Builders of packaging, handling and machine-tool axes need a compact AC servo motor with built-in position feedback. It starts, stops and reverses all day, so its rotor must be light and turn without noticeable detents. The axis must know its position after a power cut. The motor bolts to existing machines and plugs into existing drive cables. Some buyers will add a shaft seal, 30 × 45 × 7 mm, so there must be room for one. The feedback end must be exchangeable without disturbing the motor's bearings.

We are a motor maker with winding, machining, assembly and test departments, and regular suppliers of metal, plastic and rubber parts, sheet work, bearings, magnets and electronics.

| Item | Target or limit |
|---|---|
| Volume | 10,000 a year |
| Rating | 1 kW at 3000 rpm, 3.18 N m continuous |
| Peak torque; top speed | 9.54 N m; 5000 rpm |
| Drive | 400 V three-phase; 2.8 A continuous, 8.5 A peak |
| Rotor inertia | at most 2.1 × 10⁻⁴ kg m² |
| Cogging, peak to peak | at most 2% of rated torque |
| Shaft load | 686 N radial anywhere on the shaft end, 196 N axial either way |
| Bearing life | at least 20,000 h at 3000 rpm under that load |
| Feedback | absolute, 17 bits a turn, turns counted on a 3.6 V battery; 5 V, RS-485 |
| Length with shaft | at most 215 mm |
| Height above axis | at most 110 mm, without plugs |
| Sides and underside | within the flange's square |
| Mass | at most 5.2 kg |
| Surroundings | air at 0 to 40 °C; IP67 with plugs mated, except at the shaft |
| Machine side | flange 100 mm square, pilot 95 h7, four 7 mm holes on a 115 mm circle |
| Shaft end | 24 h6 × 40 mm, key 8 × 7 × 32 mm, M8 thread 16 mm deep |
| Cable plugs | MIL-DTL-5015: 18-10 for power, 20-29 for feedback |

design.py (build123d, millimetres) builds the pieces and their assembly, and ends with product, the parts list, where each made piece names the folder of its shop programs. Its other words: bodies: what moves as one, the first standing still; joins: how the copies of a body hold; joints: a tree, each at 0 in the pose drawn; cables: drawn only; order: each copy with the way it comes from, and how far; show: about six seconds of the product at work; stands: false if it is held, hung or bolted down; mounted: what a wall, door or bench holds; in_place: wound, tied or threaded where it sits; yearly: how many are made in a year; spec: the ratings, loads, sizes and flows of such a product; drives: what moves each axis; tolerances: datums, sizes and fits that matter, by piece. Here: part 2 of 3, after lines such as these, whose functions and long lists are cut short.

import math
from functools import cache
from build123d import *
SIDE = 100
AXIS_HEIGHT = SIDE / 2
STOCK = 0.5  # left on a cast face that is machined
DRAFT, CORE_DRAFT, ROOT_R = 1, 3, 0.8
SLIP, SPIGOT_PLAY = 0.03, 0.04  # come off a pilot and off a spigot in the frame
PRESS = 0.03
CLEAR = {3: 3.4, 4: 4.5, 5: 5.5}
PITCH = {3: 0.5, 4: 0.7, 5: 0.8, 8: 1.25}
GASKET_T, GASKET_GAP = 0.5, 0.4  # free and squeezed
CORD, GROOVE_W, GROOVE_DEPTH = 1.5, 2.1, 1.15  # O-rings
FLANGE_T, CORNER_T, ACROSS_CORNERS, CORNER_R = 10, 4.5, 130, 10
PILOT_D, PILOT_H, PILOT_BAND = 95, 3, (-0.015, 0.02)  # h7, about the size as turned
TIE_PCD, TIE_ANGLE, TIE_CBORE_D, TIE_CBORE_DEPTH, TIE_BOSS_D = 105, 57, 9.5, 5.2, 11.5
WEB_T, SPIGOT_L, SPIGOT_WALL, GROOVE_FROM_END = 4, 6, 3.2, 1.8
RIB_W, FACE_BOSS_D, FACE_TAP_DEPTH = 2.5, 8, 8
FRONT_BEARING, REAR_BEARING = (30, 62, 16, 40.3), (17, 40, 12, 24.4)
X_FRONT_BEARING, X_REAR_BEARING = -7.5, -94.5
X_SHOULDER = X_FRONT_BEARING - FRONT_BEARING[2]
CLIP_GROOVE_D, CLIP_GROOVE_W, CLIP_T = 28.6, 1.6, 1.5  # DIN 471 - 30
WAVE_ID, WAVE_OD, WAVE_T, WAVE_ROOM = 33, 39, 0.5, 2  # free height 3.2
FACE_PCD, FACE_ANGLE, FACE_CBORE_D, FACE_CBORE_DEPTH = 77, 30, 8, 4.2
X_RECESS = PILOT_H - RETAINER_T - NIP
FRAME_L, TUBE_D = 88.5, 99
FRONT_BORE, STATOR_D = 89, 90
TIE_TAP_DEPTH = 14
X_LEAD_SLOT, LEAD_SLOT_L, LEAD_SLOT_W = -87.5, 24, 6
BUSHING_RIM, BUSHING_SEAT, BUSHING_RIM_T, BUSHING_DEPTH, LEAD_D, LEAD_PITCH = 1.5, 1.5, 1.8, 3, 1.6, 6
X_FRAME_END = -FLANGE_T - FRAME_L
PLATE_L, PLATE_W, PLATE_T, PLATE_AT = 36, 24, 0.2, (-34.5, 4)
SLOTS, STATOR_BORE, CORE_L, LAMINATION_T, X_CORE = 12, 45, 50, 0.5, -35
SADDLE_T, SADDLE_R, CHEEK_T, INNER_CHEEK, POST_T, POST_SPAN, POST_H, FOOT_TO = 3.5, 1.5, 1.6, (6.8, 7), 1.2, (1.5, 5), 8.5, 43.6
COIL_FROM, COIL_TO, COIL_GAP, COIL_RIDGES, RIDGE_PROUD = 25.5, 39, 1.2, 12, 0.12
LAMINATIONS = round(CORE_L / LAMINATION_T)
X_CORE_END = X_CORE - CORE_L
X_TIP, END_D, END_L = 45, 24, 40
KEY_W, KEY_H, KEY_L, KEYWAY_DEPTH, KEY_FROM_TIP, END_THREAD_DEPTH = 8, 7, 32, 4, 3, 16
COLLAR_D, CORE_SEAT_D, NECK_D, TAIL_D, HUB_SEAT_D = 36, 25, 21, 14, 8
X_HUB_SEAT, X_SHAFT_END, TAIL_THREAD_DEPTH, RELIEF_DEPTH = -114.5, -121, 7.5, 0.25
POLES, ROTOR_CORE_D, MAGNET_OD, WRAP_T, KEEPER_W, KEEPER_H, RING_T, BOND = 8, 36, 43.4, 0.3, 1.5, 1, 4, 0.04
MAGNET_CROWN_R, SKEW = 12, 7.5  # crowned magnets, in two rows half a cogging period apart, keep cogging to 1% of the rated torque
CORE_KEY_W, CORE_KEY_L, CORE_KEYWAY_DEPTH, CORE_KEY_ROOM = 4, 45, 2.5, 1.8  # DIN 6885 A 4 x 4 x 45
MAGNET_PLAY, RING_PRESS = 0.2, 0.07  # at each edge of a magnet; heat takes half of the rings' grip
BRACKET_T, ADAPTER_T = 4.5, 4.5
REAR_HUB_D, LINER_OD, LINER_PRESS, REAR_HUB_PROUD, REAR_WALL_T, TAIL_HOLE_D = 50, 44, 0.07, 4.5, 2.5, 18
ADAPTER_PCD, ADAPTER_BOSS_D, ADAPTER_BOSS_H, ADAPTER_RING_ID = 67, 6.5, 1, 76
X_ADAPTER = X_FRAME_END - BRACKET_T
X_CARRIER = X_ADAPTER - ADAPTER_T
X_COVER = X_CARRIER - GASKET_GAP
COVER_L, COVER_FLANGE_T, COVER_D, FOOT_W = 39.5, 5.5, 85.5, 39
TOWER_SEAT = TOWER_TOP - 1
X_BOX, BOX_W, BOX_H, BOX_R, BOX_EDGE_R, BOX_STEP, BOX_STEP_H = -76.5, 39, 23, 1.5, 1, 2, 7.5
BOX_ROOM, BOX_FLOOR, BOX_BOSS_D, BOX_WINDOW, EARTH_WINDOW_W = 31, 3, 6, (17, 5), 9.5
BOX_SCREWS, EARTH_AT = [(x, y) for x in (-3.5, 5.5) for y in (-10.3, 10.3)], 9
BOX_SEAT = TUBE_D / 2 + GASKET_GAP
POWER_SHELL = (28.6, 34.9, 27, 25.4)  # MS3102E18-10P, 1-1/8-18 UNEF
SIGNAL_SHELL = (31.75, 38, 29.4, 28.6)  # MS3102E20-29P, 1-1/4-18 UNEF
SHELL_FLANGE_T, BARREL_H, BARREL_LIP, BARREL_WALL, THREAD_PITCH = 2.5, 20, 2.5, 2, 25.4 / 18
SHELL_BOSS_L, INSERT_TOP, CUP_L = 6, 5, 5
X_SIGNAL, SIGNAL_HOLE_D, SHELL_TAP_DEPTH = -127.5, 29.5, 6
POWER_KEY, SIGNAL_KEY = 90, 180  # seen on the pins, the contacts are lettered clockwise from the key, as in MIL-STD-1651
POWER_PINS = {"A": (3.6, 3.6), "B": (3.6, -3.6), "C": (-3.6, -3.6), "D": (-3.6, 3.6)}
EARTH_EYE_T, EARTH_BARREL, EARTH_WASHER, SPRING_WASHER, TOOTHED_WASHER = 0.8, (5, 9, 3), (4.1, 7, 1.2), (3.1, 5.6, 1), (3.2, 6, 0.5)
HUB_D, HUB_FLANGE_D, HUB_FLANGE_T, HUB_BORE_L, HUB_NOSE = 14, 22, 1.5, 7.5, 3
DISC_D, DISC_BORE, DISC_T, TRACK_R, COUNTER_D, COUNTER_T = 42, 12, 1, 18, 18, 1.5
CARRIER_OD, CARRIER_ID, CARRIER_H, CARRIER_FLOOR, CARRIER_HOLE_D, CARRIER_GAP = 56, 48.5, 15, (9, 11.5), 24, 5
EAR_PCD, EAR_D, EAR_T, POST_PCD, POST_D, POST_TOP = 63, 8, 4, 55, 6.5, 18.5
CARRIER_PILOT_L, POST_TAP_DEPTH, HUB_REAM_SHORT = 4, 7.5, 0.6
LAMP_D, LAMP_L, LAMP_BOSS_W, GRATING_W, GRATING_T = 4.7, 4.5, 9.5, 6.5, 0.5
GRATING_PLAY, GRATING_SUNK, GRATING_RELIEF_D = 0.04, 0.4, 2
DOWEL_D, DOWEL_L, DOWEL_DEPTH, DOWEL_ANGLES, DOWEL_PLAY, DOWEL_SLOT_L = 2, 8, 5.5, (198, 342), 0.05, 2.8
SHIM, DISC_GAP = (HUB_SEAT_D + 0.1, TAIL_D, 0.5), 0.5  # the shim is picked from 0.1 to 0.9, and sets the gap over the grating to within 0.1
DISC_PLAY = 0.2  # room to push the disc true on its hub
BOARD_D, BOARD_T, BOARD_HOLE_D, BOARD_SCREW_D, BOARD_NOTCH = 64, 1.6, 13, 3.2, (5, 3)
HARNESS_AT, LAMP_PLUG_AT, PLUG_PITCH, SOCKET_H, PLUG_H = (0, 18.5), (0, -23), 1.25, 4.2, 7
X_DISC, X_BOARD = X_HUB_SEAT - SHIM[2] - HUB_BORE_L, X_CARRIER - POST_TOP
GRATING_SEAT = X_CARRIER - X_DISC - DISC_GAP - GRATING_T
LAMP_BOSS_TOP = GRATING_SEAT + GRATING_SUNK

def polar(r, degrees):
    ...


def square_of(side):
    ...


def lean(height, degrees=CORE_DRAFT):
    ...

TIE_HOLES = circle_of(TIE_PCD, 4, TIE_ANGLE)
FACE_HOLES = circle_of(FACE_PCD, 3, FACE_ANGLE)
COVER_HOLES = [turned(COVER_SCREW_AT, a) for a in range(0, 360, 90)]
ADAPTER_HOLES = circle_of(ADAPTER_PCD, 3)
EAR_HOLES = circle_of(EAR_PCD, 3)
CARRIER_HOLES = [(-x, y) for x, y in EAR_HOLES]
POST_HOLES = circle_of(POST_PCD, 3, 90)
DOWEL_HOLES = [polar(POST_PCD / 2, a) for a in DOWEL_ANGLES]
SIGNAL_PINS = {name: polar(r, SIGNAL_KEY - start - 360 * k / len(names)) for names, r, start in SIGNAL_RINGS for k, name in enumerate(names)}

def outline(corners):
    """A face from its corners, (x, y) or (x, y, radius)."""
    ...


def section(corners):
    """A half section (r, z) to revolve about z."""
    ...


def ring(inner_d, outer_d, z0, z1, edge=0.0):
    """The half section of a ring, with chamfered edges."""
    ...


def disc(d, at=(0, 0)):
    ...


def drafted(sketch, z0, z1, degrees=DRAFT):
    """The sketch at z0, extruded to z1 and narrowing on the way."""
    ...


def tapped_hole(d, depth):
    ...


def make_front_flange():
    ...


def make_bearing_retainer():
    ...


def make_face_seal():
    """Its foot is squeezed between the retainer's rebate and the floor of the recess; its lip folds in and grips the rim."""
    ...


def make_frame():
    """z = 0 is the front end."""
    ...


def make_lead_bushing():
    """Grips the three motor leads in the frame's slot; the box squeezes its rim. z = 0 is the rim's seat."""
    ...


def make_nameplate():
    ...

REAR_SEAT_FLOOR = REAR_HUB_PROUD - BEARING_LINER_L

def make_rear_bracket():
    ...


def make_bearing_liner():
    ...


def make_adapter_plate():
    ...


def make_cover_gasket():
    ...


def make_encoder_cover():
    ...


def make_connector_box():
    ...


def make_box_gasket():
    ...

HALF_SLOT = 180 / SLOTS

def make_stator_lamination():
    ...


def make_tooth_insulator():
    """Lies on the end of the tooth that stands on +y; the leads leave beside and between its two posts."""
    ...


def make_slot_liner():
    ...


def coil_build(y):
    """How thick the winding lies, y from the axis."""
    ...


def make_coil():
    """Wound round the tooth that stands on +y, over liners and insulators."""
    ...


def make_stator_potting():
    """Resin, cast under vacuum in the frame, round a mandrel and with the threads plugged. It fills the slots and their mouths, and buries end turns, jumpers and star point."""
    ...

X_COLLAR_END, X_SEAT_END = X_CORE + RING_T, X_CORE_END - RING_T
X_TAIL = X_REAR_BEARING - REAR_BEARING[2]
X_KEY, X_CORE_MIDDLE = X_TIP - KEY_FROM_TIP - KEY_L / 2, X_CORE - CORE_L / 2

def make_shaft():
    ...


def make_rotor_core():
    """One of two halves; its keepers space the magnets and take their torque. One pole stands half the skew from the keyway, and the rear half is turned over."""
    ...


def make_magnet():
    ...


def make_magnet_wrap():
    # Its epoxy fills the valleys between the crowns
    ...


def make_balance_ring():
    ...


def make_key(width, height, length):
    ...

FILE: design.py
# ---------------------------------------------------------------- encoder
def make_disc_hub():
    """z = 0 is the face that the disc lies on; the open end bears on the shim at the shaft's shoulder."""
    bore, seat = HUB_SEAT_D / 2, (DISC_BORE - DISC_PLAY) / 2
    with BuildPart() as hub:
        revolve(section([(CLEAR[3] / 2, 0), (bore - 0.1, 0), (bore - 0.1, -HUB_REAM_SHORT), (bore, -HUB_REAM_SHORT), (bore, 0.3 - HUB_BORE_L), (bore + 0.3, -HUB_BORE_L), (HUB_D / 2, -HUB_BORE_L), (HUB_D / 2, -HUB_FLANGE_T), (HUB_FLANGE_D / 2, -HUB_FLANGE_T),
                         (HUB_FLANGE_D / 2, 0), (seat, 0), (seat, HUB_NOSE - 0.3), (seat - 0.3, HUB_NOSE), (CLEAR[3] / 2, HUB_NOSE)]), Axis.Z)
    return hub.part


def make_code_disc():
    with BuildPart() as glass:
        revolve(ring(DISC_BORE, DISC_D, 0, DISC_T), Axis.Z)
    return glass.part


def make_counting_magnet():
    with BuildPart() as magnet:
        revolve(ring(DISC_BORE, COUNTER_D, 0, COUNTER_T), Axis.Z)
    return magnet.part


LAMP_AT = (0, -TRACK_R)
CARRIER_GAP_FROM = TRACK_R + LAMP_BOSS_W / 2 + 0.5
GRATING_RELIEFS = [(LAMP_AT[0] + x, LAMP_AT[1] + y) for x, y in square_of(GRATING_W - 0.6 * GRATING_RELIEF_D)]
DOWELLED_POSTS = list(zip(POST_HOLES[1:], DOWEL_HOLES))


def about_lamp(side, radius):
    return outline([(LAMP_AT[0] + x, LAMP_AT[1] + y, radius) for x, y in square_of(side)])


def post_outline(screw, dowel):
    with BuildSketch() as sketch:
        SlotCenterPoint([(a + b) / 2 for a, b in zip(screw, dowel)], screw, POST_D + 1)
    return sketch.sketch


def carrier_underside():
    skirt, under = REAR_HUB_D / 2 - STOCK, CARRIER_FLOOR[0]
    with BuildPart() as room:
        revolve(section([(0, -STOCK), (skirt, -STOCK), (skirt - lean(under), under, 1), (0, under)]), Axis.Z)
    return room.part


def carrier_gap():
    """Lets the lamp's lead out."""
    half = CARRIER_GAP / 2
    return drafted(outline([(-half, -BOARD_D), (half, -BOARD_D), (half, -CARRIER_GAP_FROM, 1.5), (-half, -CARRIER_GAP_FROM, 1.5)]), CARRIER_H, -STOCK, CORE_DRAFT)


@cache
def cast_optics_carrier():
    """z = 0 is the adapter's face."""
    outer, inner, hole, (under, floor) = CARRIER_OD / 2, CARRIER_ID / 2, CARRIER_HOLE_D / 2, CARRIER_FLOOR
    with BuildPart() as casting:
        revolve(section([(hole, -STOCK), (outer, -STOCK), (outer - lean(CARRIER_H, 1.5), CARRIER_H), (inner + lean(CARRIER_H - floor), CARRIER_H), (inner, floor, 0.8),
                         (hole + lean(floor - under), floor), (hole, under)]), Axis.Z)
        for k, post in enumerate((disc(POST_D + 1, POST_HOLES[0]), *(post_outline(*pair) for pair in DOWELLED_POSTS))):
            tab = outline([(outer - 2, -EAR_D / 2), (EAR_PCD / 2 + EAR_D / 2, -EAR_D / 2, 3.5), (EAR_PCD / 2 + EAR_D / 2, EAR_D / 2, 3.5), (outer - 2, EAR_D / 2)])
            add(drafted(Rot(0, 0, 120 * k) * tab, -STOCK, EAR_T, CORE_DRAFT))
            add(drafted(post, -STOCK, POST_TOP + STOCK, 1.5))
        add(carrier_underside(), mode=Mode.SUBTRACT)
        add(drafted(about_lamp(LAMP_BOSS_W, 2), floor, LAMP_BOSS_TOP + STOCK, CORE_DRAFT))
        add(carrier_gap(), mode=Mode.SUBTRACT)
    return casting.part


def make_optics_carrier():
    pilot = REAR_HUB_D / 2
    with BuildPart() as carrier:
        add(cast_optics_carrier())
        split(bisect_by=Plane.XY, keep=Keep.TOP)
        split(bisect_by=Plane.XY.offset(POST_TOP), keep=Keep.BOTTOM)
        revolve(section([(0, 0), (pilot + 0.3, 0), (pilot, 0.3), (pilot, CARRIER_PILOT_L), (0, CARRIER_PILOT_L)]), Axis.Z, mode=Mode.SUBTRACT)
        extrude(Pos(0, 0, LAMP_BOSS_TOP) * about_lamp(LAMP_BOSS_W, 2), STOCK, dir=(0, 0, 1), mode=Mode.SUBTRACT)
        # The grating's pocket and the board's dowels register both to the pilot
        with BuildSketch(Plane.XY.offset(GRATING_SEAT)):
            with Locations(LAMP_AT):
                Rectangle(GRATING_W + GRATING_PLAY, GRATING_W + GRATING_PLAY)
            with Locations(*GRATING_RELIEFS):
                Circle(GRATING_RELIEF_D / 2)
        extrude(amount=GRATING_SUNK, mode=Mode.SUBTRACT)
        with Locations(*[(x, y, POST_TOP) for x, y in DOWEL_HOLES]):
            Hole(DOWEL_D / 2, DOWEL_DEPTH)
            Hole(DOWEL_D / 2 - 0.05, DOWEL_DEPTH + 1)
        with Locations(LAMP_AT):
            Hole((LAMP_D + 0.1) / 2)
        with Locations(*EAR_HOLES):
            Hole(CLEAR[3] / 2)
        with Locations(*[(x, y, POST_TOP) for x, y in POST_HOLES]):
            add(tapped_hole(3, POST_TAP_DEPTH), mode=Mode.SUBTRACT)
    return carrier.part


def make_lamp():
    """TO-46 can with lens; z = 0 is the top of its rim."""
    with BuildPart() as lamp:
        revolve(section([(0, -0.4), (2.7, -0.4), (2.7, 0), (LAMP_D / 2, 0), (LAMP_D / 2, LAMP_L, 1.5), (0, LAMP_L)]), Axis.Z)
        with Locations((-1.27, 0, -1.4), (1.27, 0, -1.4)):
            Cylinder(0.25, 2)
    return lamp.part


def make_fixed_grating():
    with BuildPart() as glass:
        Box(GRATING_W, GRATING_W, GRATING_T, align=(Align.CENTER, Align.CENTER, Align.MIN))
    return glass.part


def board_outline():
    with BuildSketch() as sketch:
        Circle(BOARD_D / 2)
        with Locations((0, -BOARD_D / 2)):
            RectangleRounded(BOARD_NOTCH[0], 2 * BOARD_NOTCH[1], 1, mode=Mode.SUBTRACT)
    return sketch.sketch


def make_encoder_board():
    with BuildPart() as board:
        extrude(board_outline(), BOARD_T)
        Hole(BOARD_HOLE_D / 2)
        with Locations(*POST_HOLES):
            Hole(BOARD_SCREW_D / 2)
        # A hole and a slot for the dowels
        with BuildSketch():
            with Locations(DOWEL_HOLES[0]):
                Circle((DOWEL_D + DOWEL_PLAY) / 2)
            with Locations(DOWEL_HOLES[1]):
                SlotOverall(DOWEL_SLOT_L, DOWEL_D + DOWEL_PLAY)
        extrude(amount=BOARD_T, mode=Mode.SUBTRACT)
    return board.part


def make_socket(ways):
    """JST GH top-entry header, on z = 0."""
    with BuildPart() as socket:
        Box(PLUG_PITCH * (ways - 1) + 4.5, 4.25, SOCKET_H, align=(Align.CENTER, Align.CENTER, Align.MIN))
        with Locations((0, 0, 1.3)):
            Box(PLUG_PITCH * (ways - 1) + 2.6, 2.9, SOCKET_H, align=(Align.CENTER, Align.CENTER, Align.MIN), mode=Mode.SUBTRACT)
    return socket.part


def make_plug(ways):
    """JST GH housing with its latch, as it stands in the header."""
    with BuildPart() as plug:
        with Locations((0, 0, 1.3)):
            Box(PLUG_PITCH * (ways - 1) + 2.6, 2.9 + PRESS, PLUG_H - 1.3, align=(Align.CENTER, Align.CENTER, Align.MIN))
        with Locations((0, -1.9, SOCKET_H + 0.2)):
            Box(2.4, 1.2, PLUG_H - SOCKET_H - 0.2, align=(Align.CENTER, Align.CENTER, Align.MIN))
    return plug.part


# ---------------------------------------------------------------- bought parts
def make_receptacle(shell, pins, pin_d, key_angle):
    """Shell and insert; z = 0 is the underside of the flange."""
    thread, flange, screws, boss = shell
    crest, top = thread / 2, SHELL_FLANGE_T + BARREL_H
    bore, root, lip = crest - BARREL_WALL, crest - 0.55, crest - 1.1
    turns = int((BARREL_H - BARREL_LIP - 1.5) / THREAD_PITCH)
    first = top - BARREL_LIP - turns * THREAD_PITCH
    flanks = [(r, first + (k + f) * THREAD_PITCH) for k in range(turns) for r, f in ((root, 0.1), (crest, 0.42), (crest, 0.58), (root, 0.9))]
    with BuildPart() as receptacle:
        with BuildSketch():
            RectangleRounded(flange, flange, 4)
            with Locations(*square_of(screws)):
                Circle(3.2 / 2, mode=Mode.SUBTRACT)
        extrude(amount=SHELL_FLANGE_T)
        chamfer(receptacle.faces().sort_by(Axis.Z)[-1].outer_wire().edges(), 0.4)
        revolve(section([(0, -SHELL_BOSS_L), (boss / 2, -SHELL_BOSS_L), (boss / 2, 1), (root, 1), *flanks, (lip, top - BARREL_LIP + 1), (lip, top, 0.4), (bore, top, 0.4),
                         (bore, INSERT_TOP), (0, INSERT_TOP)]), Axis.Z)
        # Polarising key
        with Locations(Location((*polar(bore - 0.3, key_angle), INSERT_TOP), (0, 0, key_angle))):
            Box(2, 2, top - INSERT_TOP - 1, align=(Align.CENTER, Align.CENTER, Align.MIN))
        with Locations(*pins.values()):
            Hole(pin_d / 2)
    return receptacle.part


def make_contact(d, below_rim):
    """A pin with its solder cup and its retaining collar, in the receptacle's coordinates."""
    tip, cup, collar = SHELL_FLANGE_T + BARREL_H - below_rim, d / 2 + 0.4, INSERT_TOP + 0.5
    with BuildPart() as contact:
        revolve(section([(0, -SHELL_BOSS_L - CUP_L), (cup, -SHELL_BOSS_L - CUP_L), (cup, -SHELL_BOSS_L), (d / 2, -SHELL_BOSS_L), (d / 2, INSERT_TOP), (cup, INSERT_TOP), (d / 2, collar),
                         (d / 2, tip, 0.45 * d), (0, tip)]), Axis.Z)
    return contact.part


def make_shell_gasket(shell):
    _, flange, screws, boss = shell
    with BuildPart() as gasket:
        with BuildSketch():
            RectangleRounded(flange, flange, 4)
            Circle(boss / 2 + 0.2, mode=Mode.SUBTRACT)
            with Locations(*square_of(screws)):
                Circle(3.2 / 2, mode=Mode.SUBTRACT)
        extrude(amount=GASKET_T)
    return gasket.part


def make_earth_terminal():
    start, end, d = EARTH_BARREL
    with BuildPart() as terminal:
        with BuildSketch():
            Circle(4)
            Rectangle(end, 2.4, align=(Align.MAX, Align.CENTER))
            Circle(4.3 / 2, mode=Mode.SUBTRACT)
        extrude(amount=EARTH_EYE_T)
        with Locations((-(start + end) / 2, 0, d / 2 + 0.1)):
            Cylinder(d / 2, end - start, rotation=(0, 90, 0))
    return terminal.part


def make_washer(bore, outside, thickness):
    with BuildPart() as washer:
        revolve(ring(bore, outside, 0, thickness), Axis.Z)
    return washer.part


def make_bearing_ring(bearing, outer):
    bore, outside, width, parting = bearing
    track = Plane.XZ * disc(width / 2 + (0 if outer else 0.04), (parting / 2 + width / 8, width / 2))
    with BuildPart() as race:
        revolve(ring(parting + 0.4, outside, 0, width, 0.6) if outer else ring(bore, parting, 0, width, 0.6), Axis.Z)
        revolve(track, Axis.Z, mode=Mode.ADD if outer else Mode.SUBTRACT)
    return race.part


def make_circlip():
    with BuildPart() as clip:
        with BuildSketch():
            with Locations((0, -0.8)):
                Circle(CLIP_GROOVE_D / 2 + 2.7)
            with Locations((-2.9, CLIP_GROOVE_D / 2 + 2.2), (2.9, CLIP_GROOVE_D / 2 + 2.2)):
                Circle(2.3)
                Circle(1, mode=Mode.SUBTRACT)
            Circle(CLIP_GROOVE_D / 2, mode=Mode.SUBTRACT)
            Rectangle(1.6, SIDE, align=(Align.CENTER, Align.MIN), mode=Mode.SUBTRACT)
        extrude(amount=CLIP_T)
    return clip.part


def make_wave_washer():
    """Three waves, as fitted."""
    swing = (WAVE_ROOM - WAVE_T) / 2
    rim = lambda d: Edge.make_spline([(*polar(d / 2, a), swing * (1 + math.cos(math.radians(3 * a)))) for a in range(0, 360, 10)], periodic=True)
    with BuildPart() as washer:
        add(Solid.extrude(Face.make_surface_from_curves(rim(WAVE_ID), rim(WAVE_OD)), (0, 0, WAVE_T)))
    return washer.part


def make_o_ring(bore):
    with BuildPart() as seal:
        Torus((bore + CORD) / 2, CORD / 2)
    return seal.part


def shank(d, length):
    tip = 0.12 * d
    return [(0, -length), (d / 2 - tip, -length), (d / 2, tip - length), (d / 2, 0)]


def make_cap_screw(d, length):
    """ISO 4762"""
    head, key = {3: (5.5, 2.5), 4: (7, 3), 5: (8.5, 4)}[d]
    with BuildPart() as screw:
        revolve(section([*shank(d, length), (head / 2, 0), (head / 2, 0.9 * d), (head / 2 - 0.09 * d, d), (0, d)]), Axis.Z)
        with BuildSketch(Plane.XY.offset(d)):
            RegularPolygon(key / 2, 6, major_radius=False)
        extrude(amount=-0.55 * d, mode=Mode.SUBTRACT)
    return screw.part


def make_dowel():
    """ISO 2338"""
    r = DOWEL_D / 2
    with BuildPart() as dowel:
        revolve(section([(0, 0), (r - 0.2, 0), (r, 0.2), (r, DOWEL_L - 0.2), (r - 0.2, DOWEL_L), (0, DOWEL_L)]), Axis.Z)
    return dowel.part


def make_pan_screw(d, length):
    """ISO 7045"""
    head, height = {3: (5.6, 2.4), 4: (8, 3.1)}[d]
    with BuildPart() as screw:
        revolve(section([*shank(d, length), (head / 2, 0), (head / 2, height, 0.55 * height), (0, height)]), Axis.Z)
        with BuildSketch(Plane.XY.offset(height)):
            Rectangle(d, 0.22 * d)
            Rectangle(0.22 * d, d)
        extrude(amount=-0.55 * height, mode=Mode.SUBTRACT)
    return screw.part


# ---------------------------------------------------------------- places
def forward(x, at=(0, 0), turn=0):
    """On the motor's axis at station x, with z toward the shaft's tip and y up."""
    return Plane((x, 0, AXIS_HEIGHT), x_dir=(0, 1, 0), z_dir=(1, 0, 0)).location * Location((*at, 0), (0, 0, turn))


def rearward(x, at=(0, 0), turn=0):
    """The same, with z toward the encoder."""
    return Plane((x, 0, AXIS_HEIGHT), x_dir=(0, -1, 0), z_dir=(-1, 0, 0)).location * Location((*at, 0), (0, 0, turn))


def upright(x, height, at=(0, 0)):
    """So high above the axis, with z up."""
    return Location((x + at[0], at[1], AXIS_HEIGHT + height))


def on_keyway(x, floor):
    """In the keyway whose middle is at station x, with z outward."""
    return Plane((x, floor, AXIS_HEIGHT), x_dir=(1, 0, 0), z_dir=(0, 1, 0)).location


def flipped(at):
    return -at[0], at[1]


TEETH = [360 * k / SLOTS for k in range(SLOTS)]
X_BOARD_TOP = X_BOARD - BOARD_T
POWER_SEAT, SIGNAL_SEAT = BOX_SEAT + BOX_H + GASKET_GAP, TOWER_SEAT + GASKET_GAP
SQUEEZE = (GASKET_T - GASKET_GAP) / 2
GROOVE_MIDDLE = SPIGOT_L - GROOVE_FROM_END - GROOVE_W / 2
CORE_HALVES = [forward(X_CORE_MIDDLE), forward(X_CORE_MIDDLE) * Rot(180, 0, 0)]
MAGNET_PLACES = [half * Location((0, 0, MAGNET_PLAY), (0, 0, SKEW / 2 + 360 * k / POLES)) for half in CORE_HALVES for k in range(POLES)]
BONDING_PLACES = [*[upright(X_BOX, BOX_SEAT + BOX_FLOOR, at) for at in BOX_SCREWS], *[upright(X_BOX, POWER_SEAT + SHELL_FLANGE_T, at) for at in square_of(POWER_SHELL[2])]]
FRONT_RING_ID, REAR_RING_ID = FRONT_BORE - 2.5, STATOR_D - 2.5

if __name__ == "__main__":
    lamination, insulator, liner, coil = make_stator_lamination(), make_tooth_insulator(), make_slot_liner(), make_coil()
    core, magnet, balance_ring, spring_washer = make_rotor_core(), make_magnet(), make_balance_ring(), make_washer(*SPRING_WASHER)
    dowel, toothed_washer = make_dowel(), make_washer(*TOOTHED_WASHER)
    power_contact, signal_contact = make_contact(2.4, 2), make_contact(1.6, 7)
    tie_screw, face_screw, cover_screw, short_screw, adapter_screw = make_cap_screw(5, 16), make_cap_screw(4, 10), make_cap_screw(3, 16), make_pan_screw(3, 8), make_pan_screw(3, 10)
    assembly = Compound(children=[
        forward(-FLANGE_T) * make_frame(),  # Frame-1
        forward(0) * make_front_flange(),  # Front flange-1
        forward(PILOT_H) * make_bearing_retainer(),  # Bearing retainer-1
        forward(X_RECESS) * make_face_seal(),  # Face seal-1
        forward(X_FRAME_END) * make_rear_bracket(),  # Rear bracket-1
        forward(X_FRAME_END + REAR_SEAT_FLOOR) * make_bearing_liner(),  # Bearing liner-1
        forward(X_ADAPTER) * make_adapter_plate(),  # Adapter plate-1
        forward(X_COVER - SQUEEZE) * make_cover_gasket(),  # Cover gasket-1
        forward(X_COVER) * make_encoder_cover(),  # Encoder cover-1
        upright(X_BOX, TUBE_D / 2 - SQUEEZE) * make_box_gasket(),  # Box gasket-1
        upright(X_LEAD_SLOT, TUBE_D / 2 - BUSHING_SEAT) * make_lead_bushing(),  # Lead bushing-1
        upright(X_BOX, BOX_SEAT) * make_connector_box(),  # Connector box-1
        upright(0, TUBE_D / 2, PLATE_AT) * make_nameplate(),  # Nameplate-1
        *[forward(X_CORE - LAMINATION_T * (k + 1)) * lamination for k in range(LAMINATIONS)],  # Stator lamination
        *[forward(X_CORE_MIDDLE, turn=a + HALF_SLOT) * liner for a in TEETH],  # Slot liner
        *[place * insulator for a in TEETH for place in (forward(X_CORE, turn=a), rearward(X_CORE_END, turn=-a))],  # Tooth insulator
        *[forward(X_CORE_MIDDLE, turn=a) * coil for a in TEETH],  # Stator coil
        forward(X_CORE_MIDDLE) * make_stator_potting(),  # Stator potting-1
        forward(0) * make_shaft(),  # Shaft-1
        on_keyway(X_KEY, END_D / 2 - KEYWAY_DEPTH) * make_key(KEY_W, KEY_H, KEY_L),  # Key-1
        on_keyway(X_CORE_MIDDLE, CORE_SEAT_D / 2 - CORE_KEYWAY_DEPTH) * make_key(CORE_KEY_W, CORE_KEY_W, CORE_KEY_L),  # Rotor key-1
        *[place * core for place in CORE_HALVES],  # Rotor core
        *[forward(x) * balance_ring for x in (X_CORE, X_SEAT_END)],  # Balance ring
        *[place * magnet for place in MAGNET_PLACES],  # Rotor magnet
        forward(X_CORE_END) * make_magnet_wrap(),  # Magnet wrap-1
        forward(X_SHOULDER) * make_bearing_ring(FRONT_BEARING, False),  # Front bearing inner ring-1
        forward(X_SHOULDER) * make_bearing_ring(FRONT_BEARING, True),  # Front bearing outer ring-1
        forward(X_FRONT_BEARING) * make_circlip(),  # Circlip-1
        forward(X_TAIL) * make_bearing_ring(REAR_BEARING, False),  # Rear bearing inner ring-1
        forward(X_TAIL) * make_bearing_ring(REAR_BEARING, True),  # Rear bearing outer ring-1
        forward(X_TAIL - WAVE_ROOM) * make_wave_washer(),  # Wave washer-1
        forward(-FLANGE_T - GROOVE_MIDDLE) * make_o_ring(FRONT_RING_ID),  # Front O-ring-1
        forward(X_FRAME_END + GROOVE_MIDDLE) * make_o_ring(REAR_RING_ID),  # Rear O-ring-1
        forward(X_ADAPTER - GROOVE_DEPTH / 2) * make_o_ring(ADAPTER_RING_ID),  # Adapter O-ring-1
        rearward(X_CARRIER) * make_optics_carrier(),  # Optics carrier-1
        rearward(X_CARRIER - CARRIER_FLOOR[0], LAMP_AT) * make_lamp(),  # Encoder LED-1
        rearward(X_CARRIER - GRATING_SEAT, LAMP_AT) * make_fixed_grating(),  # Fixed grating-1
        *[rearward(X_BOARD + DOWEL_DEPTH, at) * dowel for at in DOWEL_HOLES],  # Board dowel
        rearward(X_HUB_SEAT) * make_washer(*SHIM),  # Hub shim-1
        rearward(X_DISC) * make_disc_hub(),  # Disc hub-1
        rearward(X_DISC) * make_code_disc(),  # Encoder disc-1
        rearward(X_DISC - DISC_T) * make_counting_magnet(),  # Counting magnet-1
        rearward(X_DISC - HUB_NOSE) * make_cap_screw(3, 10),  # Hub screw with thread lock-1
        rearward(X_BOARD) * make_encoder_board(),  # Encoder board-1
        rearward(X_BOARD_TOP, HARNESS_AT) * make_socket(7),  # Harness socket-1
        rearward(X_BOARD_TOP, HARNESS_AT) * make_plug(7),  # Harness plug-1
        rearward(X_BOARD_TOP, LAMP_PLUG_AT, 180) * make_socket(2),  # LED socket-1
        rearward(X_BOARD_TOP, LAMP_PLUG_AT, 180) * make_plug(2),  # LED plug-1
        upright(X_BOX, POWER_SEAT - GASKET_GAP - SQUEEZE) * make_shell_gasket(POWER_SHELL),  # Power receptacle gasket-1
        upright(X_BOX, POWER_SEAT) * make_receptacle(POWER_SHELL, POWER_PINS, 2.4, POWER_KEY),  # Power receptacle-1
        *[upright(X_BOX, POWER_SEAT, at) * power_contact for at in POWER_PINS.values()],  # Power contact
        upright(X_SIGNAL, TOWER_SEAT - SQUEEZE) * make_shell_gasket(SIGNAL_SHELL),  # Encoder receptacle gasket-1
        upright(X_SIGNAL, SIGNAL_SEAT) * make_receptacle(SIGNAL_SHELL, SIGNAL_PINS, 1.6, SIGNAL_KEY),  # Encoder receptacle-1
        *[upright(X_SIGNAL, SIGNAL_SEAT, at) * signal_contact for at in SIGNAL_PINS.values()],  # Signal contact
        upright(X_BOX + EARTH_AT, TUBE_D / 2) * make_earth_terminal(),  # Earth terminal-1
        upright(X_BOX + EARTH_AT, TUBE_D / 2 + EARTH_EYE_T) * make_washer(*EARTH_WASHER),  # Earth lock washer-1
        upright(X_BOX + EARTH_AT, TUBE_D / 2 + EARTH_EYE_T + EARTH_WASHER[2]) * make_pan_screw(4, 6),  # Earth screw-1
        *[forward(-TIE_CBORE_DEPTH, at) * tie_screw for at in TIE_HOLES],  # Frame screw with thread lock
        *[rearward(X_ADAPTER, flipped(at)) * tie_screw for at in TIE_HOLES],  # Frame screw with thread lock
        *[forward(PILOT_H - FACE_CBORE_DEPTH, at) * face_screw for at in FACE_HOLES],  # Retainer screw with thread lock
        *[rearward(X_CARRIER, flipped(at)) * adapter_screw for at in ADAPTER_HOLES],  # Adapter screw with thread lock
        *[rearward(X_COVER - COVER_FLANGE_T, flipped(at)) * spring_washer for at in COVER_HOLES],  # Spring washer
        *[rearward(X_COVER - COVER_FLANGE_T - SPRING_WASHER[2], flipped(at)) * cover_screw for at in COVER_HOLES],  # Cover screw
        *[rearward(X_CARRIER - EAR_T, at) * short_screw for at in EAR_HOLES],  # Pan screw with thread lock
        *[rearward(X_BOARD_TOP, at) * short_screw for at in POST_HOLES],  # Pan screw with thread lock
        *[upright(X_SIGNAL, SIGNAL_SEAT + SHELL_FLANGE_T, at) * short_screw for at in square_of(SIGNAL_SHELL[2])],  # Pan screw with thread lock
        *[place * toothed_washer for place in BONDING_PLACES],  # Toothed washer
        *[place * Pos(0, 0, TOOTHED_WASHER[2]) * short_screw for place in BONDING_PLACES],  # Bonding screw
    ])


# ---------------------------------------------------------------- product
def copies(name, count, first=1):
    return [f"{name}-{k}" for k in range(first, first + count)]


def made(folder, material, finish, **more):
    return {"folder": folder, "material": material, "finish": finish, **more}


def bought(name, material, finish, **more):
    return {"bought": name, "material": material, "finish": finish, **more}


def threads(d, places, z0, z1):
    return [{"male": False, "d": d, "pitch": PITCH[d], "from": [x, y, z0], "to": [x, y, z1]} for x, y in places]


def roof_threads(d, places, station, height, depth):
    return [{"male": False, "d": d, "pitch": PITCH[d], "from": [y, height, station + x], "to": [y, height - depth, station + x]} for x, y in places]


def point(place, *local):
    return [round(v, 2) for v in (place * Location(local)).position]


def way(place, *local):
    return [round(v, 3) for v in (place * Location(local)).position - place.position]


def cable(d, colour, *stops):
    """stops: (place, point, direction), each in the coordinates of its place."""
    return {"d": d, "finish": f"{colour} plastic", "through": [["housing", point(place, *at), way(place, *heading)] for place, at, heading in stops]}


def coil_end(tooth, y):
    """The place of a coil, seen from the rear, and the height of its end turns, y from the axis."""
    return rearward(X_CORE_END, turn=TEETH[tooth % SLOTS]), SADDLE_T + coil_build(y)

def jumper(first, last, y):
    """Sleeved wire from the end turns of one coil to those of another, behind the winding and inside its resin."""
    (start, height), (end, _) = coil_end(first, y), coil_end(last, y)
    between = [(rearward(X_CORE_END, turn=a), (0, y, JUMPER_HEIGHT), (-1, 0, 0)) for a in range(round(360 * first / SLOTS) + 15, round(360 * last / SLOTS), 15)]
    return cable(1, "#b5651d", (start, (-1.5, y, height), (-0.5, 0, 1)), *between, (end, (1.5, y, height), (-0.5, 0, -1)))


def spare_turn(r, height, first, last, pitch=0):
    """Lead that is coiled in the box, so that the receptacle lifts 50 out of it and lies over for soldering and sleeving."""
    return [(BOX_PLACE, (*polar(r, a), height + pitch * (a - first) / 360), (*polar(1, a + 90), pitch / math.tau / r)) for a in range(first, last + 1, 45)]


def power_cup(pin, heading, rise):
    return upright(X_BOX, POWER_SEAT, POWER_PINS[pin]), (0, 0, -SHELL_BOSS_L - CUP_L), (*polar(1, heading), rise)


def phase_lead(tooth, colour, *rest):
    """From the outer face of a coil through the bushing; tooth -1, 0 or 1 counts from the top."""
    hole = upright(X_LEAD_SLOT, TUBE_D / 2, (0, LEAD_PITCH * tooth))
    return cable(LEAD_D, colour, (coil_end(tooth, COIL_TO)[0], (8 * tooth, COIL_TO, X_CORE_END - X_LEAD_SLOT), (4 * tooth, 1, 0)), (hole, (0, 0, -BUSHING_DEPTH), UP), (hole, (0, 0, 0.5), UP), *rest)


def harness_wire(way_number, pin, colour):
    """With a loop behind the board, so that the plug is reached while the cover is held aside."""
    x, bend, plug = PLUG_PITCH * (way_number - 4), 3.5, rearward(X_BOARD_TOP - PLUG_H, HARNESS_AT)
    return cable(0.9, colour, (plug, (x, 0, 0), (0, 0, 1)), (plug, (x, -bend, bend), (0, -1, 0)), (plug, (x, -25, bend), (0, -1, 0)), (plug, (x, -25 - bend, 2 * bend), (0, 0, 1)),
                 (plug, (x, -25, 3 * bend), (0, 1, 0)), (plug, (x, 5, 2.4 * bend - SIGNAL_PINS[pin][0] / 4), (0, 1, 0)), (upright(X_SIGNAL, SIGNAL_SEAT, SIGNAL_PINS[pin]), (0, 0, -SHELL_BOSS_L - CUP_L), UP))


def lamp_wire(side, colour):
    carrier, x, rim = rearward(X_CARRIER), side * PLUG_PITCH / 2, -BOARD_D / 2 + 1
    top = POST_TOP + BOARD_T + PLUG_H
    return cable(0.6, colour, (carrier, (side * 1.27, -TRACK_R, CARRIER_FLOOR[0] - 2.2), (0, -1, 0)), (carrier, (x, -CARRIER_OD / 2 + 2, CARRIER_FLOOR[0] - 2.2), (0, -1, 0)),
                 (carrier, (x, rim, CARRIER_FLOOR[1] + 1), (0, 0, 1)), (carrier, (x, rim, top), (0, 0, 1)), (carrier, (x, (rim + LAMP_PLUG_AT[1]) / 2, top + 4), (0, 1, 0)),
                 (carrier, (x, LAMP_PLUG_AT[1], top), (0, 0, -1)))


def put(names, side, travel):
    return {"put": [names] if isinstance(names, str) else names, "from": side, "travel": travel}


def with_washer(screw, washer, side, travel):
    return [{"group": f"{screw} with washer", "steps": [{"put": [screw]}, put(washer, [-v for v in side], 20)]}, put(f"@{screw} with washer", side, travel)]


def fit(d, z, size, **more):
    """A round face about z."""
    return {"at": [0, -d / 2, z], "size": size, **more}


def level(r, z, place=0.05):
    """A face square to z, held so closely to the first datum."""
    return {"at": [0, -r, z], "place": place}


def drawing(seat, register, *features):
    """seat and register: (radius, z) on the datums."""
    return {"general": "ISO 2768-mK", "datums": [[0, -r, z] for r, z in (seat, register)], "features": list(features)}


def spigot_fits(d, seat, way):
    return [fit(d - SPIGOT_PLAY, seat + way, "js7", position=0.03), fit(d - 2 * GROOVE_DEPTH, seat + way * GROOVE_MIDDLE, "js9")]


JUMPER_HEIGHT, JUMPER_RADII, BOX_PLACE = 10.2, (28.5, 32, 35.5), upright(X_BOX, TUBE_D / 2)
BLACK, DIE_CAST = "#141418 paint", "aluminium A380"
FRONT, REAR, UP = [1, 0, 0], [-1, 0, 0], [0, 0, 1]
STACK = copies("Stator lamination", LAMINATIONS)
PAN = copies("Pan screw with thread lock", 10)
MAGNETS = copies("Rotor magnet", len(MAGNET_PLACES))
FRONT_BEARING_RINGS = ["Front bearing inner ring-1", "Front bearing outer ring-1"]
REAR_BEARING_RINGS = ["Rear bearing inner ring-1", "Rear bearing outer ring-1"]

product = {
    "name": "AC servo motor, 1 kW, 400 V, with absolute encoder",
    "yearly": 10000,
    "pieces": {
        "Frame": made("frame", "aluminium 6063-T6", BLACK, threads=threads(5, TIE_HOLES, 0, -TIE_TAP_DEPTH) + threads(5, TIE_HOLES, -FRAME_L, TIE_TAP_DEPTH - FRAME_L)
                      + roof_threads(3, BOX_SCREWS, X_BOX + FLANGE_T, TUBE_D / 2, 5.5)
                      + roof_threads(4, [(EARTH_AT, 0)], X_BOX + FLANGE_T, TUBE_D / 2, 4.5)),
        "Front flange": made("front_flange", DIE_CAST, "aluminium", threads=threads(4, FACE_HOLES, X_RECESS, X_RECESS - FACE_TAP_DEPTH)),  # its cast edges are painted black
        "Bearing retainer": made("bearing_retainer", DIE_CAST, "aluminium"),
        "Face seal": made("face_seal", "rubber NBR", "black rubber"),
        "Rear bracket": made("rear_bracket", DIE_CAST, BLACK, threads=threads(3, COVER_HOLES, -BRACKET_T, 0) + threads(3, ADAPTER_HOLES, -BRACKET_T, ADAPTER_BOSS_H)),
        "Bearing liner": made("bearing_liner", "structural steel S355", "steel"),
        "Adapter plate": made("adapter_plate", DIE_CAST, BLACK, threads=threads(3, CARRIER_HOLES, -ADAPTER_T, 0)),
        "Cover gasket": made("cover_gasket", "rubber NBR", "black rubber"),
        "Encoder cover": made("encoder_cover", DIE_CAST, BLACK, threads=roof_threads(3, square_of(SIGNAL_SHELL[2]), X_SIGNAL - X_COVER, TOWER_SEAT, SHELL_TAP_DEPTH)),
        "Box gasket": made("box_gasket", "rubber NBR", "black rubber"),
        "Lead bushing": made("lead_bushing", "rubber NBR", "black rubber"),
        "Connector box": made("connector_box", DIE_CAST, BLACK, threads=threads(3, square_of(POWER_SHELL[2]), BOX_H, BOX_H - SHELL_TAP_DEPTH)),
        "Nameplate": made("nameplate", "PET", "#dcdce2 plastic"),
        "Stator lamination": made("stator_lamination", "electrical steel M400-50A", "steel"),
        "Slot liner": made("slot_liner", "PET", "#f0ead6 plastic"),  # class F laminate, polyester film between fleeces (DMD)
        "Tooth insulator": made("tooth_insulator", "PBT-GF30 V0", "#e8e2d0 plastic"),
        "Stator coil": bought("enamelled copper winding wire 0.67 mm, class F, 84 turns", "copper", "copper", grams=36),
        "Stator potting": bought("epoxy casting resin, mineral filled, class F, 20 kV/mm", "epoxy", "#3a2a22 plastic", grams=150),
        "Shaft": made("shaft", "steel C45", "steel", threads=threads(8, [(0, 0)], X_TIP, X_TIP - END_THREAD_DEPTH) + threads(3, [(0, 0)], X_SHAFT_END, X_SHAFT_END + TAIL_THREAD_DEPTH)),
        "Key": bought("parallel key DIN 6885 A 8x7x32", "steel C45", "steel", grams=13),
        "Rotor key": bought("parallel key DIN 6885 A 4x4x45", "steel C45", "steel", grams=5.5),
        "Rotor core": made("rotor_core", "sintered steel", "steel"),
        "Balance ring": made("balance_ring", "aluminium 7075-T6", "aluminium"),
        "Rotor magnet": bought("NdFeB bread-loaf magnet N42UH, nickel plated, 24.6 x 14 x 3.7", "neodymium", "nickel", grams=8.3),
        "Magnet wrap": bought("glass fibre banding tape with epoxy, 0.3 mm", "glass fibre", "#c9b26b plastic", grams=4),
        "Front bearing inner ring": bought("deep groove ball bearing 6206-2RS C3, 30 x 62 x 16", "bearing steel 100Cr6", "steel", grams=62),
        "Front bearing outer ring": bought("deep groove ball bearing 6206-2RS C3, 30 x 62 x 16", "bearing steel 100Cr6", "steel", grams=138),
        "Rear bearing inner ring": bought("deep groove ball bearing 6203-2RS C3, 17 x 40 x 12", "bearing steel 100Cr6", "steel", grams=19),
        "Rear bearing outer ring": bought("deep groove ball bearing 6203-2RS C3, 17 x 40 x 12", "bearing steel 100Cr6", "steel", grams=46),
        "Circlip": bought("circlip DIN 471 30x1.5", "spring steel", "blackened steel", grams=3, flexible=True),
        "Wave washer": bought("wave spring washer for bearing 6203, 39 x 33 x 0.5, free height 3.2, 80 N at 2", "spring steel", "blackened steel", grams=1.3, flexible=True),
        "Front O-ring": {"bought": f"ORING {FRONT_RING_ID}x{CORD}", "material": "rubber NBR"},
        "Rear O-ring": {"bought": f"ORING {REAR_RING_ID}x{CORD}", "material": "rubber NBR"},
        "Adapter O-ring": {"bought": f"ORING {ADAPTER_RING_ID}x{CORD}", "material": "rubber NBR"},
        "Optics carrier": made("optics_carrier", DIE_CAST, "aluminium", threads=threads(3, POST_HOLES, POST_TOP, POST_TOP - POST_TAP_DEPTH)),
        "Encoder LED": bought("collimated infrared LED, TO-46, 850 nm, 20 mA", "steel", "gold", grams=0.4),
        "Fixed grating": bought("chrome-on-glass encoder reticle 6.5 x 6.5 x 0.5", "glass", "clear", grams=0.1),
        "Board dowel": {"bought": f"ISO2338 {DOWEL_D}x{DOWEL_L}", "finish": "steel"},
        "Hub shim": bought("shim ring DIN 988 8x14x0.5, picked from 0.1 to 0.9", "steel", "steel", grams=0.4),
        "Disc hub": made("disc_hub", "aluminium 6061-T6", "aluminium"),
        "Encoder disc": bought("chrome-on-glass nonius code disc 42 x 12 x 1, 17 bit absolute", "glass", "chrome", grams=3),
        "Counting magnet": bought("bonded ferrite ring magnet 18 x 12 x 1.5, two poles", "ferrite", "dark grey plastic", grams=1),
        "Encoder board": made("encoder_board", "FR4", "green plastic"),
        "Harness socket": bought("JST BM07B-GHS-TBT header, 7 ways, 1 A", "PA6", "#f2eee0 plastic", grams=0.3),
        "Harness plug": bought("JST GHR-07V-S plug, 7 ways, 1 A", "PA6", "#f2eee0 plastic", grams=0.2),
        "LED socket": bought("JST BM02B-GHS-TBT header, 2 ways, 1 A", "PA6", "#f2eee0 plastic", grams=0.1),
        "LED plug": bought("JST GHR-02V-S plug, 2 ways, 1 A", "PA6", "#f2eee0 plastic", grams=0.1),
        "Power receptacle gasket": bought("flange gasket for MIL-DTL-5015 shell 18, 0.5 mm", "rubber NBR", "black rubber"),
        "Power receptacle": bought("connector MS3102E18-10P, sealed, 4 pins, 500 V 23 A", "aluminium", BLACK, grams=22),
        "Power contact": bought("connector MS3102E18-10P, sealed, 4 pins, 500 V 23 A", "brass", "silver", grams=1.2),
        "Encoder receptacle gasket": bought("flange gasket for MIL-DTL-5015 shell 20, 0.5 mm", "rubber NBR", "black rubber"),
        "Encoder receptacle": bought("connector MS3102E20-29P, sealed, 17 pins, 13 A", "aluminium", BLACK, grams=26),
        "Signal contact": bought("connector MS3102E20-29P, sealed, 17 pins, 13 A", "brass", "silver", grams=0.5),
        "Earth terminal": bought("ring terminal M4 for 0.75 mm2, protective earth", "copper", "tin", grams=0.6),
        "Earth lock washer": bought("spring lock washer DIN 7980 4, captive on its screw", "spring steel", "zinc steel", grams=0.2),
        "Earth screw": {"bought": "ISO7045 M4x6", "finish": "zinc steel"},
        "Hub screw with thread lock": {"bought": "ISO4762 M3x10", "finish": "blackened steel"},
        "Frame screw with thread lock": {"bought": "ISO4762 M5x16", "finish": "blackened steel"},
        "Retainer screw with thread lock": {"bought": "ISO4762 M4x10", "finish": "blackened steel"},
        "Adapter screw with thread lock": {"bought": "ISO7045 M3x10", "finish": "blackened steel"},
        "Cover screw": {"bought": "ISO4762 M3x16", "finish": "blackened steel"},
        "Spring washer": bought("spring lock washer DIN 7980 3, captive on its screw", "spring steel", "blackened steel", grams=0.1),
        "Pan screw with thread lock": {"bought": "ISO7045 M3x8", "finish": "blackened steel"},
        "Bonding screw": {"bought": "ISO7045 M3x8", "finish": "blackened steel"},  # in bare threads
        "Toothed washer": bought("serrated lock washer DIN 6798 A 3.2, captive on its screw", "spring steel", "blackened steel", grams=0.1),
    },
    "bodies": {
        "housing": ["Frame-1"],
        "rotor": ["Shaft-1", "Key-1", "Rotor key-1", *copies("Rotor core", 2), *copies("Balance ring", 2), *MAGNETS, "Magnet wrap-1", FRONT_BEARING_RINGS[0], REAR_BEARING_RINGS[0],
                  "Circlip-1", "Hub shim-1", "Disc hub-1", "Encoder disc-1", "Counting magnet-1", "Hub screw with thread lock-1"],
    },
    "joins": [
        *[[a, b, "glue"] for a, b in zip(STACK, STACK[1:])],  # bonding varnish
        *[[sheet, "Frame-1", "press"] for sheet in STACK],  # shrunk in
        *[["Stator potting-1", name, "glue"] for name in ("Frame-1", STACK[0], STACK[-1], *copies("Slot liner", SLOTS), *copies("Stator coil", SLOTS))],
        *[[f"Stator coil-{k // 2 + 1}", f"Tooth insulator-{k + 1}", "tie"] for k in range(2 * SLOTS)],
        *[[name, "Shaft-1", "press"] for name in (*copies("Rotor core", 2), *copies("Balance ring", 2), FRONT_BEARING_RINGS[0], REAR_BEARING_RINGS[0], "Key-1", "Rotor key-1")],
        *[[name, f"Rotor core-{k // POLES + 1}", "glue"] for k, name in enumerate(MAGNETS)],
        *[["Magnet wrap-1", name, "glue"] for name in MAGNETS + copies("Balance ring", 2)],
        ["Circlip-1", "Shaft-1", "snap"],
        ["Bearing liner-1", "Rear bracket-1", "press"],
        ["Nameplate-1", "Frame-1", "glue"],
        ["Encoder LED-1", "Optics carrier-1", "glue"],
        ["Fixed grating-1", "Optics carrier-1", "glue"],
        *[[name, "Optics carrier-1", "press"] for name in copies("Board dowel", 2)],
        ["Encoder disc-1", "Disc hub-1", "glue"],
        ["Counting magnet-1", "Disc hub-1", "glue"],
        ["Harness socket-1", "Encoder board-1", "solder"],
        ["LED socket-1", "Encoder board-1", "solder"],
        ["Harness plug-1", "Harness socket-1", "press"],  # it latches as well
        ["LED plug-1", "LED socket-1", "press"],  # it latches as well
    ],
    "joints": [{"name": "shaft", "type": "hinge", "on": "housing", "moves": "rotor", "at": [0, 0, AXIS_HEIGHT], "axis": [1, 0, 0]}],
    "stands": False, "mounted": ["Front flange-1"],  # bolted to its machine by four M6
    "drives": [{"joint": "shaft", "by": ["Stator coil-1", "Rotor magnet-1"], "rated": 3.18, "peak": 9.54, "speed": 3000 * 6, "brake": False}],
    # Supply: the drive, in a cabinet of its own, holds the fuses, the overload protection and the stop circuit; the cables end at the two receptacles.
    #   Motor: 400 V three-phase from the drive's inverter, 2.8 A rated and 8.5 A peak; power contacts A, B, C -> FEP leads of 0.75 mm2, 600 V -> bushing -> phases U, V, W.
    #     Four coils a phase are chained by jumpers, and the three ends are joined in star. In the order U, V, W the shaft turns anticlockwise, seen on its tip.
    #   Earth: power contact D -> green and yellow lead -> ring terminal on the frame. The box's pad bears on the bare frame, and eight screws with toothed washers bond box and shell.
    #   Encoder: 5 V within 5%, 0.1 A from the drive on H and G; 3.6 V from the backup battery on T and S; RS-485 on C and D; frame ground on J -> harness -> J1 of the board.
    #   LED: 20 mA from the board's transistor -> J2 -> two wires.
    "cables": [
        phase_lead(-1, "red", *spare_turn(13.3, 7.4, 255, 705, 1.7), power_cup("A", 215, 0.4)),
        phase_lead(0, "blue", *spare_turn(9.7, 7.4, 225, 495, 1.7), power_cup("C", 345, 0.35)),
        phase_lead(1, "white", *spare_turn(11.5, 11.5, 200, 470), (BOX_PLACE, (-9.8, 0, 12.6), (0, -1, 0)), (BOX_PLACE, (-4, -8.8, 11.8), (1, -0.2, 0)), power_cup("B", 85, 0.3)),
        *[jumper(first + 3 * k, first + 3 * k + 3, y) for first, y in zip((-1, 0, 1), JUMPER_RADII) for k in range(3)],
        jumper(8, 9, JUMPER_RADII[0]), jumper(9, 10, JUMPER_RADII[1]),
        cable(LEAD_D, "#7ab52a", (BOX_PLACE, (EARTH_AT - EARTH_BARREL[1], 0, 1.6), (-1, 0, 0)), (BOX_PLACE, (-5, -3.5, 4.5), (-0.1, -1, 0.8)), (BOX_PLACE, (0, -8.2, 7.5), (1, 0, 0)), *spare_turn(7.8, 7.4, 335, 785, 1.7), power_cup("D", 283, 0.8)),
        *[harness_wire(k + 1, pin, colour) for k, (pin, colour) in enumerate(zip("HGTSCDJ", ("red", "black", "orange", "white", "blue", "yellow", "green")))],
        lamp_wire(1, "red"), lamp_wire(-1, "black"),
    ],
    "order": [
        {"put": ["Frame-1"]},
        {"group": "stator", "steps": [
            {"put": STACK[:1]}, *[put(sheet, REAR, 5) for sheet in STACK[1:]],
            put(copies("Slot liner", SLOTS), REAR, 60),
            put(copies("Tooth insulator", 2 * SLOTS)[::2], FRONT, 10), put(copies("Tooth insulator", 2 * SLOTS)[1::2], REAR, 10),
            {"put": copies("Stator coil", SLOTS), "in_place": "wound"}]},
        put("@stator", REAR, 90), put("Lead bushing-1", UP, 10), {"put": ["Stator potting-1"], "in_place": "poured"},
        # The bracket's pilot is turned and the liner bored once the liner is in.
        {"group": "rear end", "steps": [{"put": ["Rear bracket-1"]}, put("Bearing liner-1", FRONT, 20), put("Wave washer-1", FRONT, 20), put("Rear O-ring-1", FRONT, 10)]},
        put("@rear end", REAR, 20), put(copies("Frame screw with thread lock", 4, 5), REAR, 25),
        {"group": "front end", "steps": [{"put": ["Front flange-1"]}, put("Front O-ring-1", REAR, 15)]},
        put("@front end", FRONT, 20), put(copies("Frame screw with thread lock", 4), FRONT, 30),
        {"group": "rotor", "steps": [
            {"put": ["Shaft-1"]}, put("Balance ring-1", REAR, 100), put("Rotor key-1", [0, 1, 0], 10), put("Rotor core-1", REAR, 100), put("Rotor core-2", REAR, 70),
            *[put(name, way(place, 1, 0, 0), 10) for name, place in zip(MAGNETS, MAGNET_PLACES)], put("Balance ring-2", REAR, 45), {"put": ["Magnet wrap-1"], "in_place": "wound"},
            put(FRONT_BEARING_RINGS, FRONT, 70), put("Circlip-1", FRONT, 60), put(REAR_BEARING_RINGS, REAR, 35)]},
        put("@rotor", FRONT, 130),
        put("Face seal-1", FRONT, 55), put("Bearing retainer-1", FRONT, 60), put(copies("Retainer screw with thread lock", 3), FRONT, 20),
        {"group": "adapter", "steps": [{"put": ["Adapter plate-1"]}, put("Adapter O-ring-1", FRONT, 5)]},
        put("@adapter", REAR, 25), put(copies("Adapter screw with thread lock", 3), REAR, 20),
        {"group": "optics", "steps": [{"put": ["Optics carrier-1"]}, put("Encoder LED-1", FRONT, 15), put("Fixed grating-1", REAR, 10), put(copies("Board dowel", 2), REAR, 10)]},
        put("@optics", REAR, 20), put(PAN[:3], REAR, 25),
        # The shim is picked by the measured step from the shaft's shoulder to the grating, before any glass is on the hub.
        put("Hub shim-1", REAR, 15), put("Disc hub-1", REAR, 15), put("Hub screw with thread lock-1", REAR, 15),
        # The disc lies in wet UV glue while the shaft turns under a camera; it is pushed until its track runs true to 0.005, and cured.
        put("Encoder disc-1", REAR, 10), put("Counting magnet-1", REAR, 10),
        {"group": "board", "steps": [{"put": ["Encoder board-1"]}, put(["Harness socket-1", "LED socket-1"], REAR, 10)]},
        put("@board", REAR, 10), put(PAN[3:6], REAR, 15), put(["Harness plug-1", "LED plug-1"], REAR, 10),
        # The motor is run against a reference encoder, and the board stores its angle correction and the commutation angle.
        {"group": "cover", "steps": [
            {"put": ["Encoder cover-1"]}, put("Encoder receptacle gasket-1", UP, 10), put(["Encoder receptacle-1", *copies("Signal contact", len(SIGNAL_PINS))], UP, 20),
            put(PAN[6:], UP, 35)]},
        put("Cover gasket-1", REAR, 30), put("@cover", REAR, 35),
        *[step for k in range(1, 5) for step in with_washer(f"Cover screw-{k}", f"Spring washer-{k}", REAR, 55)],
        put("Box gasket-1", UP, 10), put("Connector box-1", UP, 25), *[step for k in range(1, 5) for step in with_washer(f"Bonding screw-{k}", f"Toothed washer-{k}", UP, 35)],
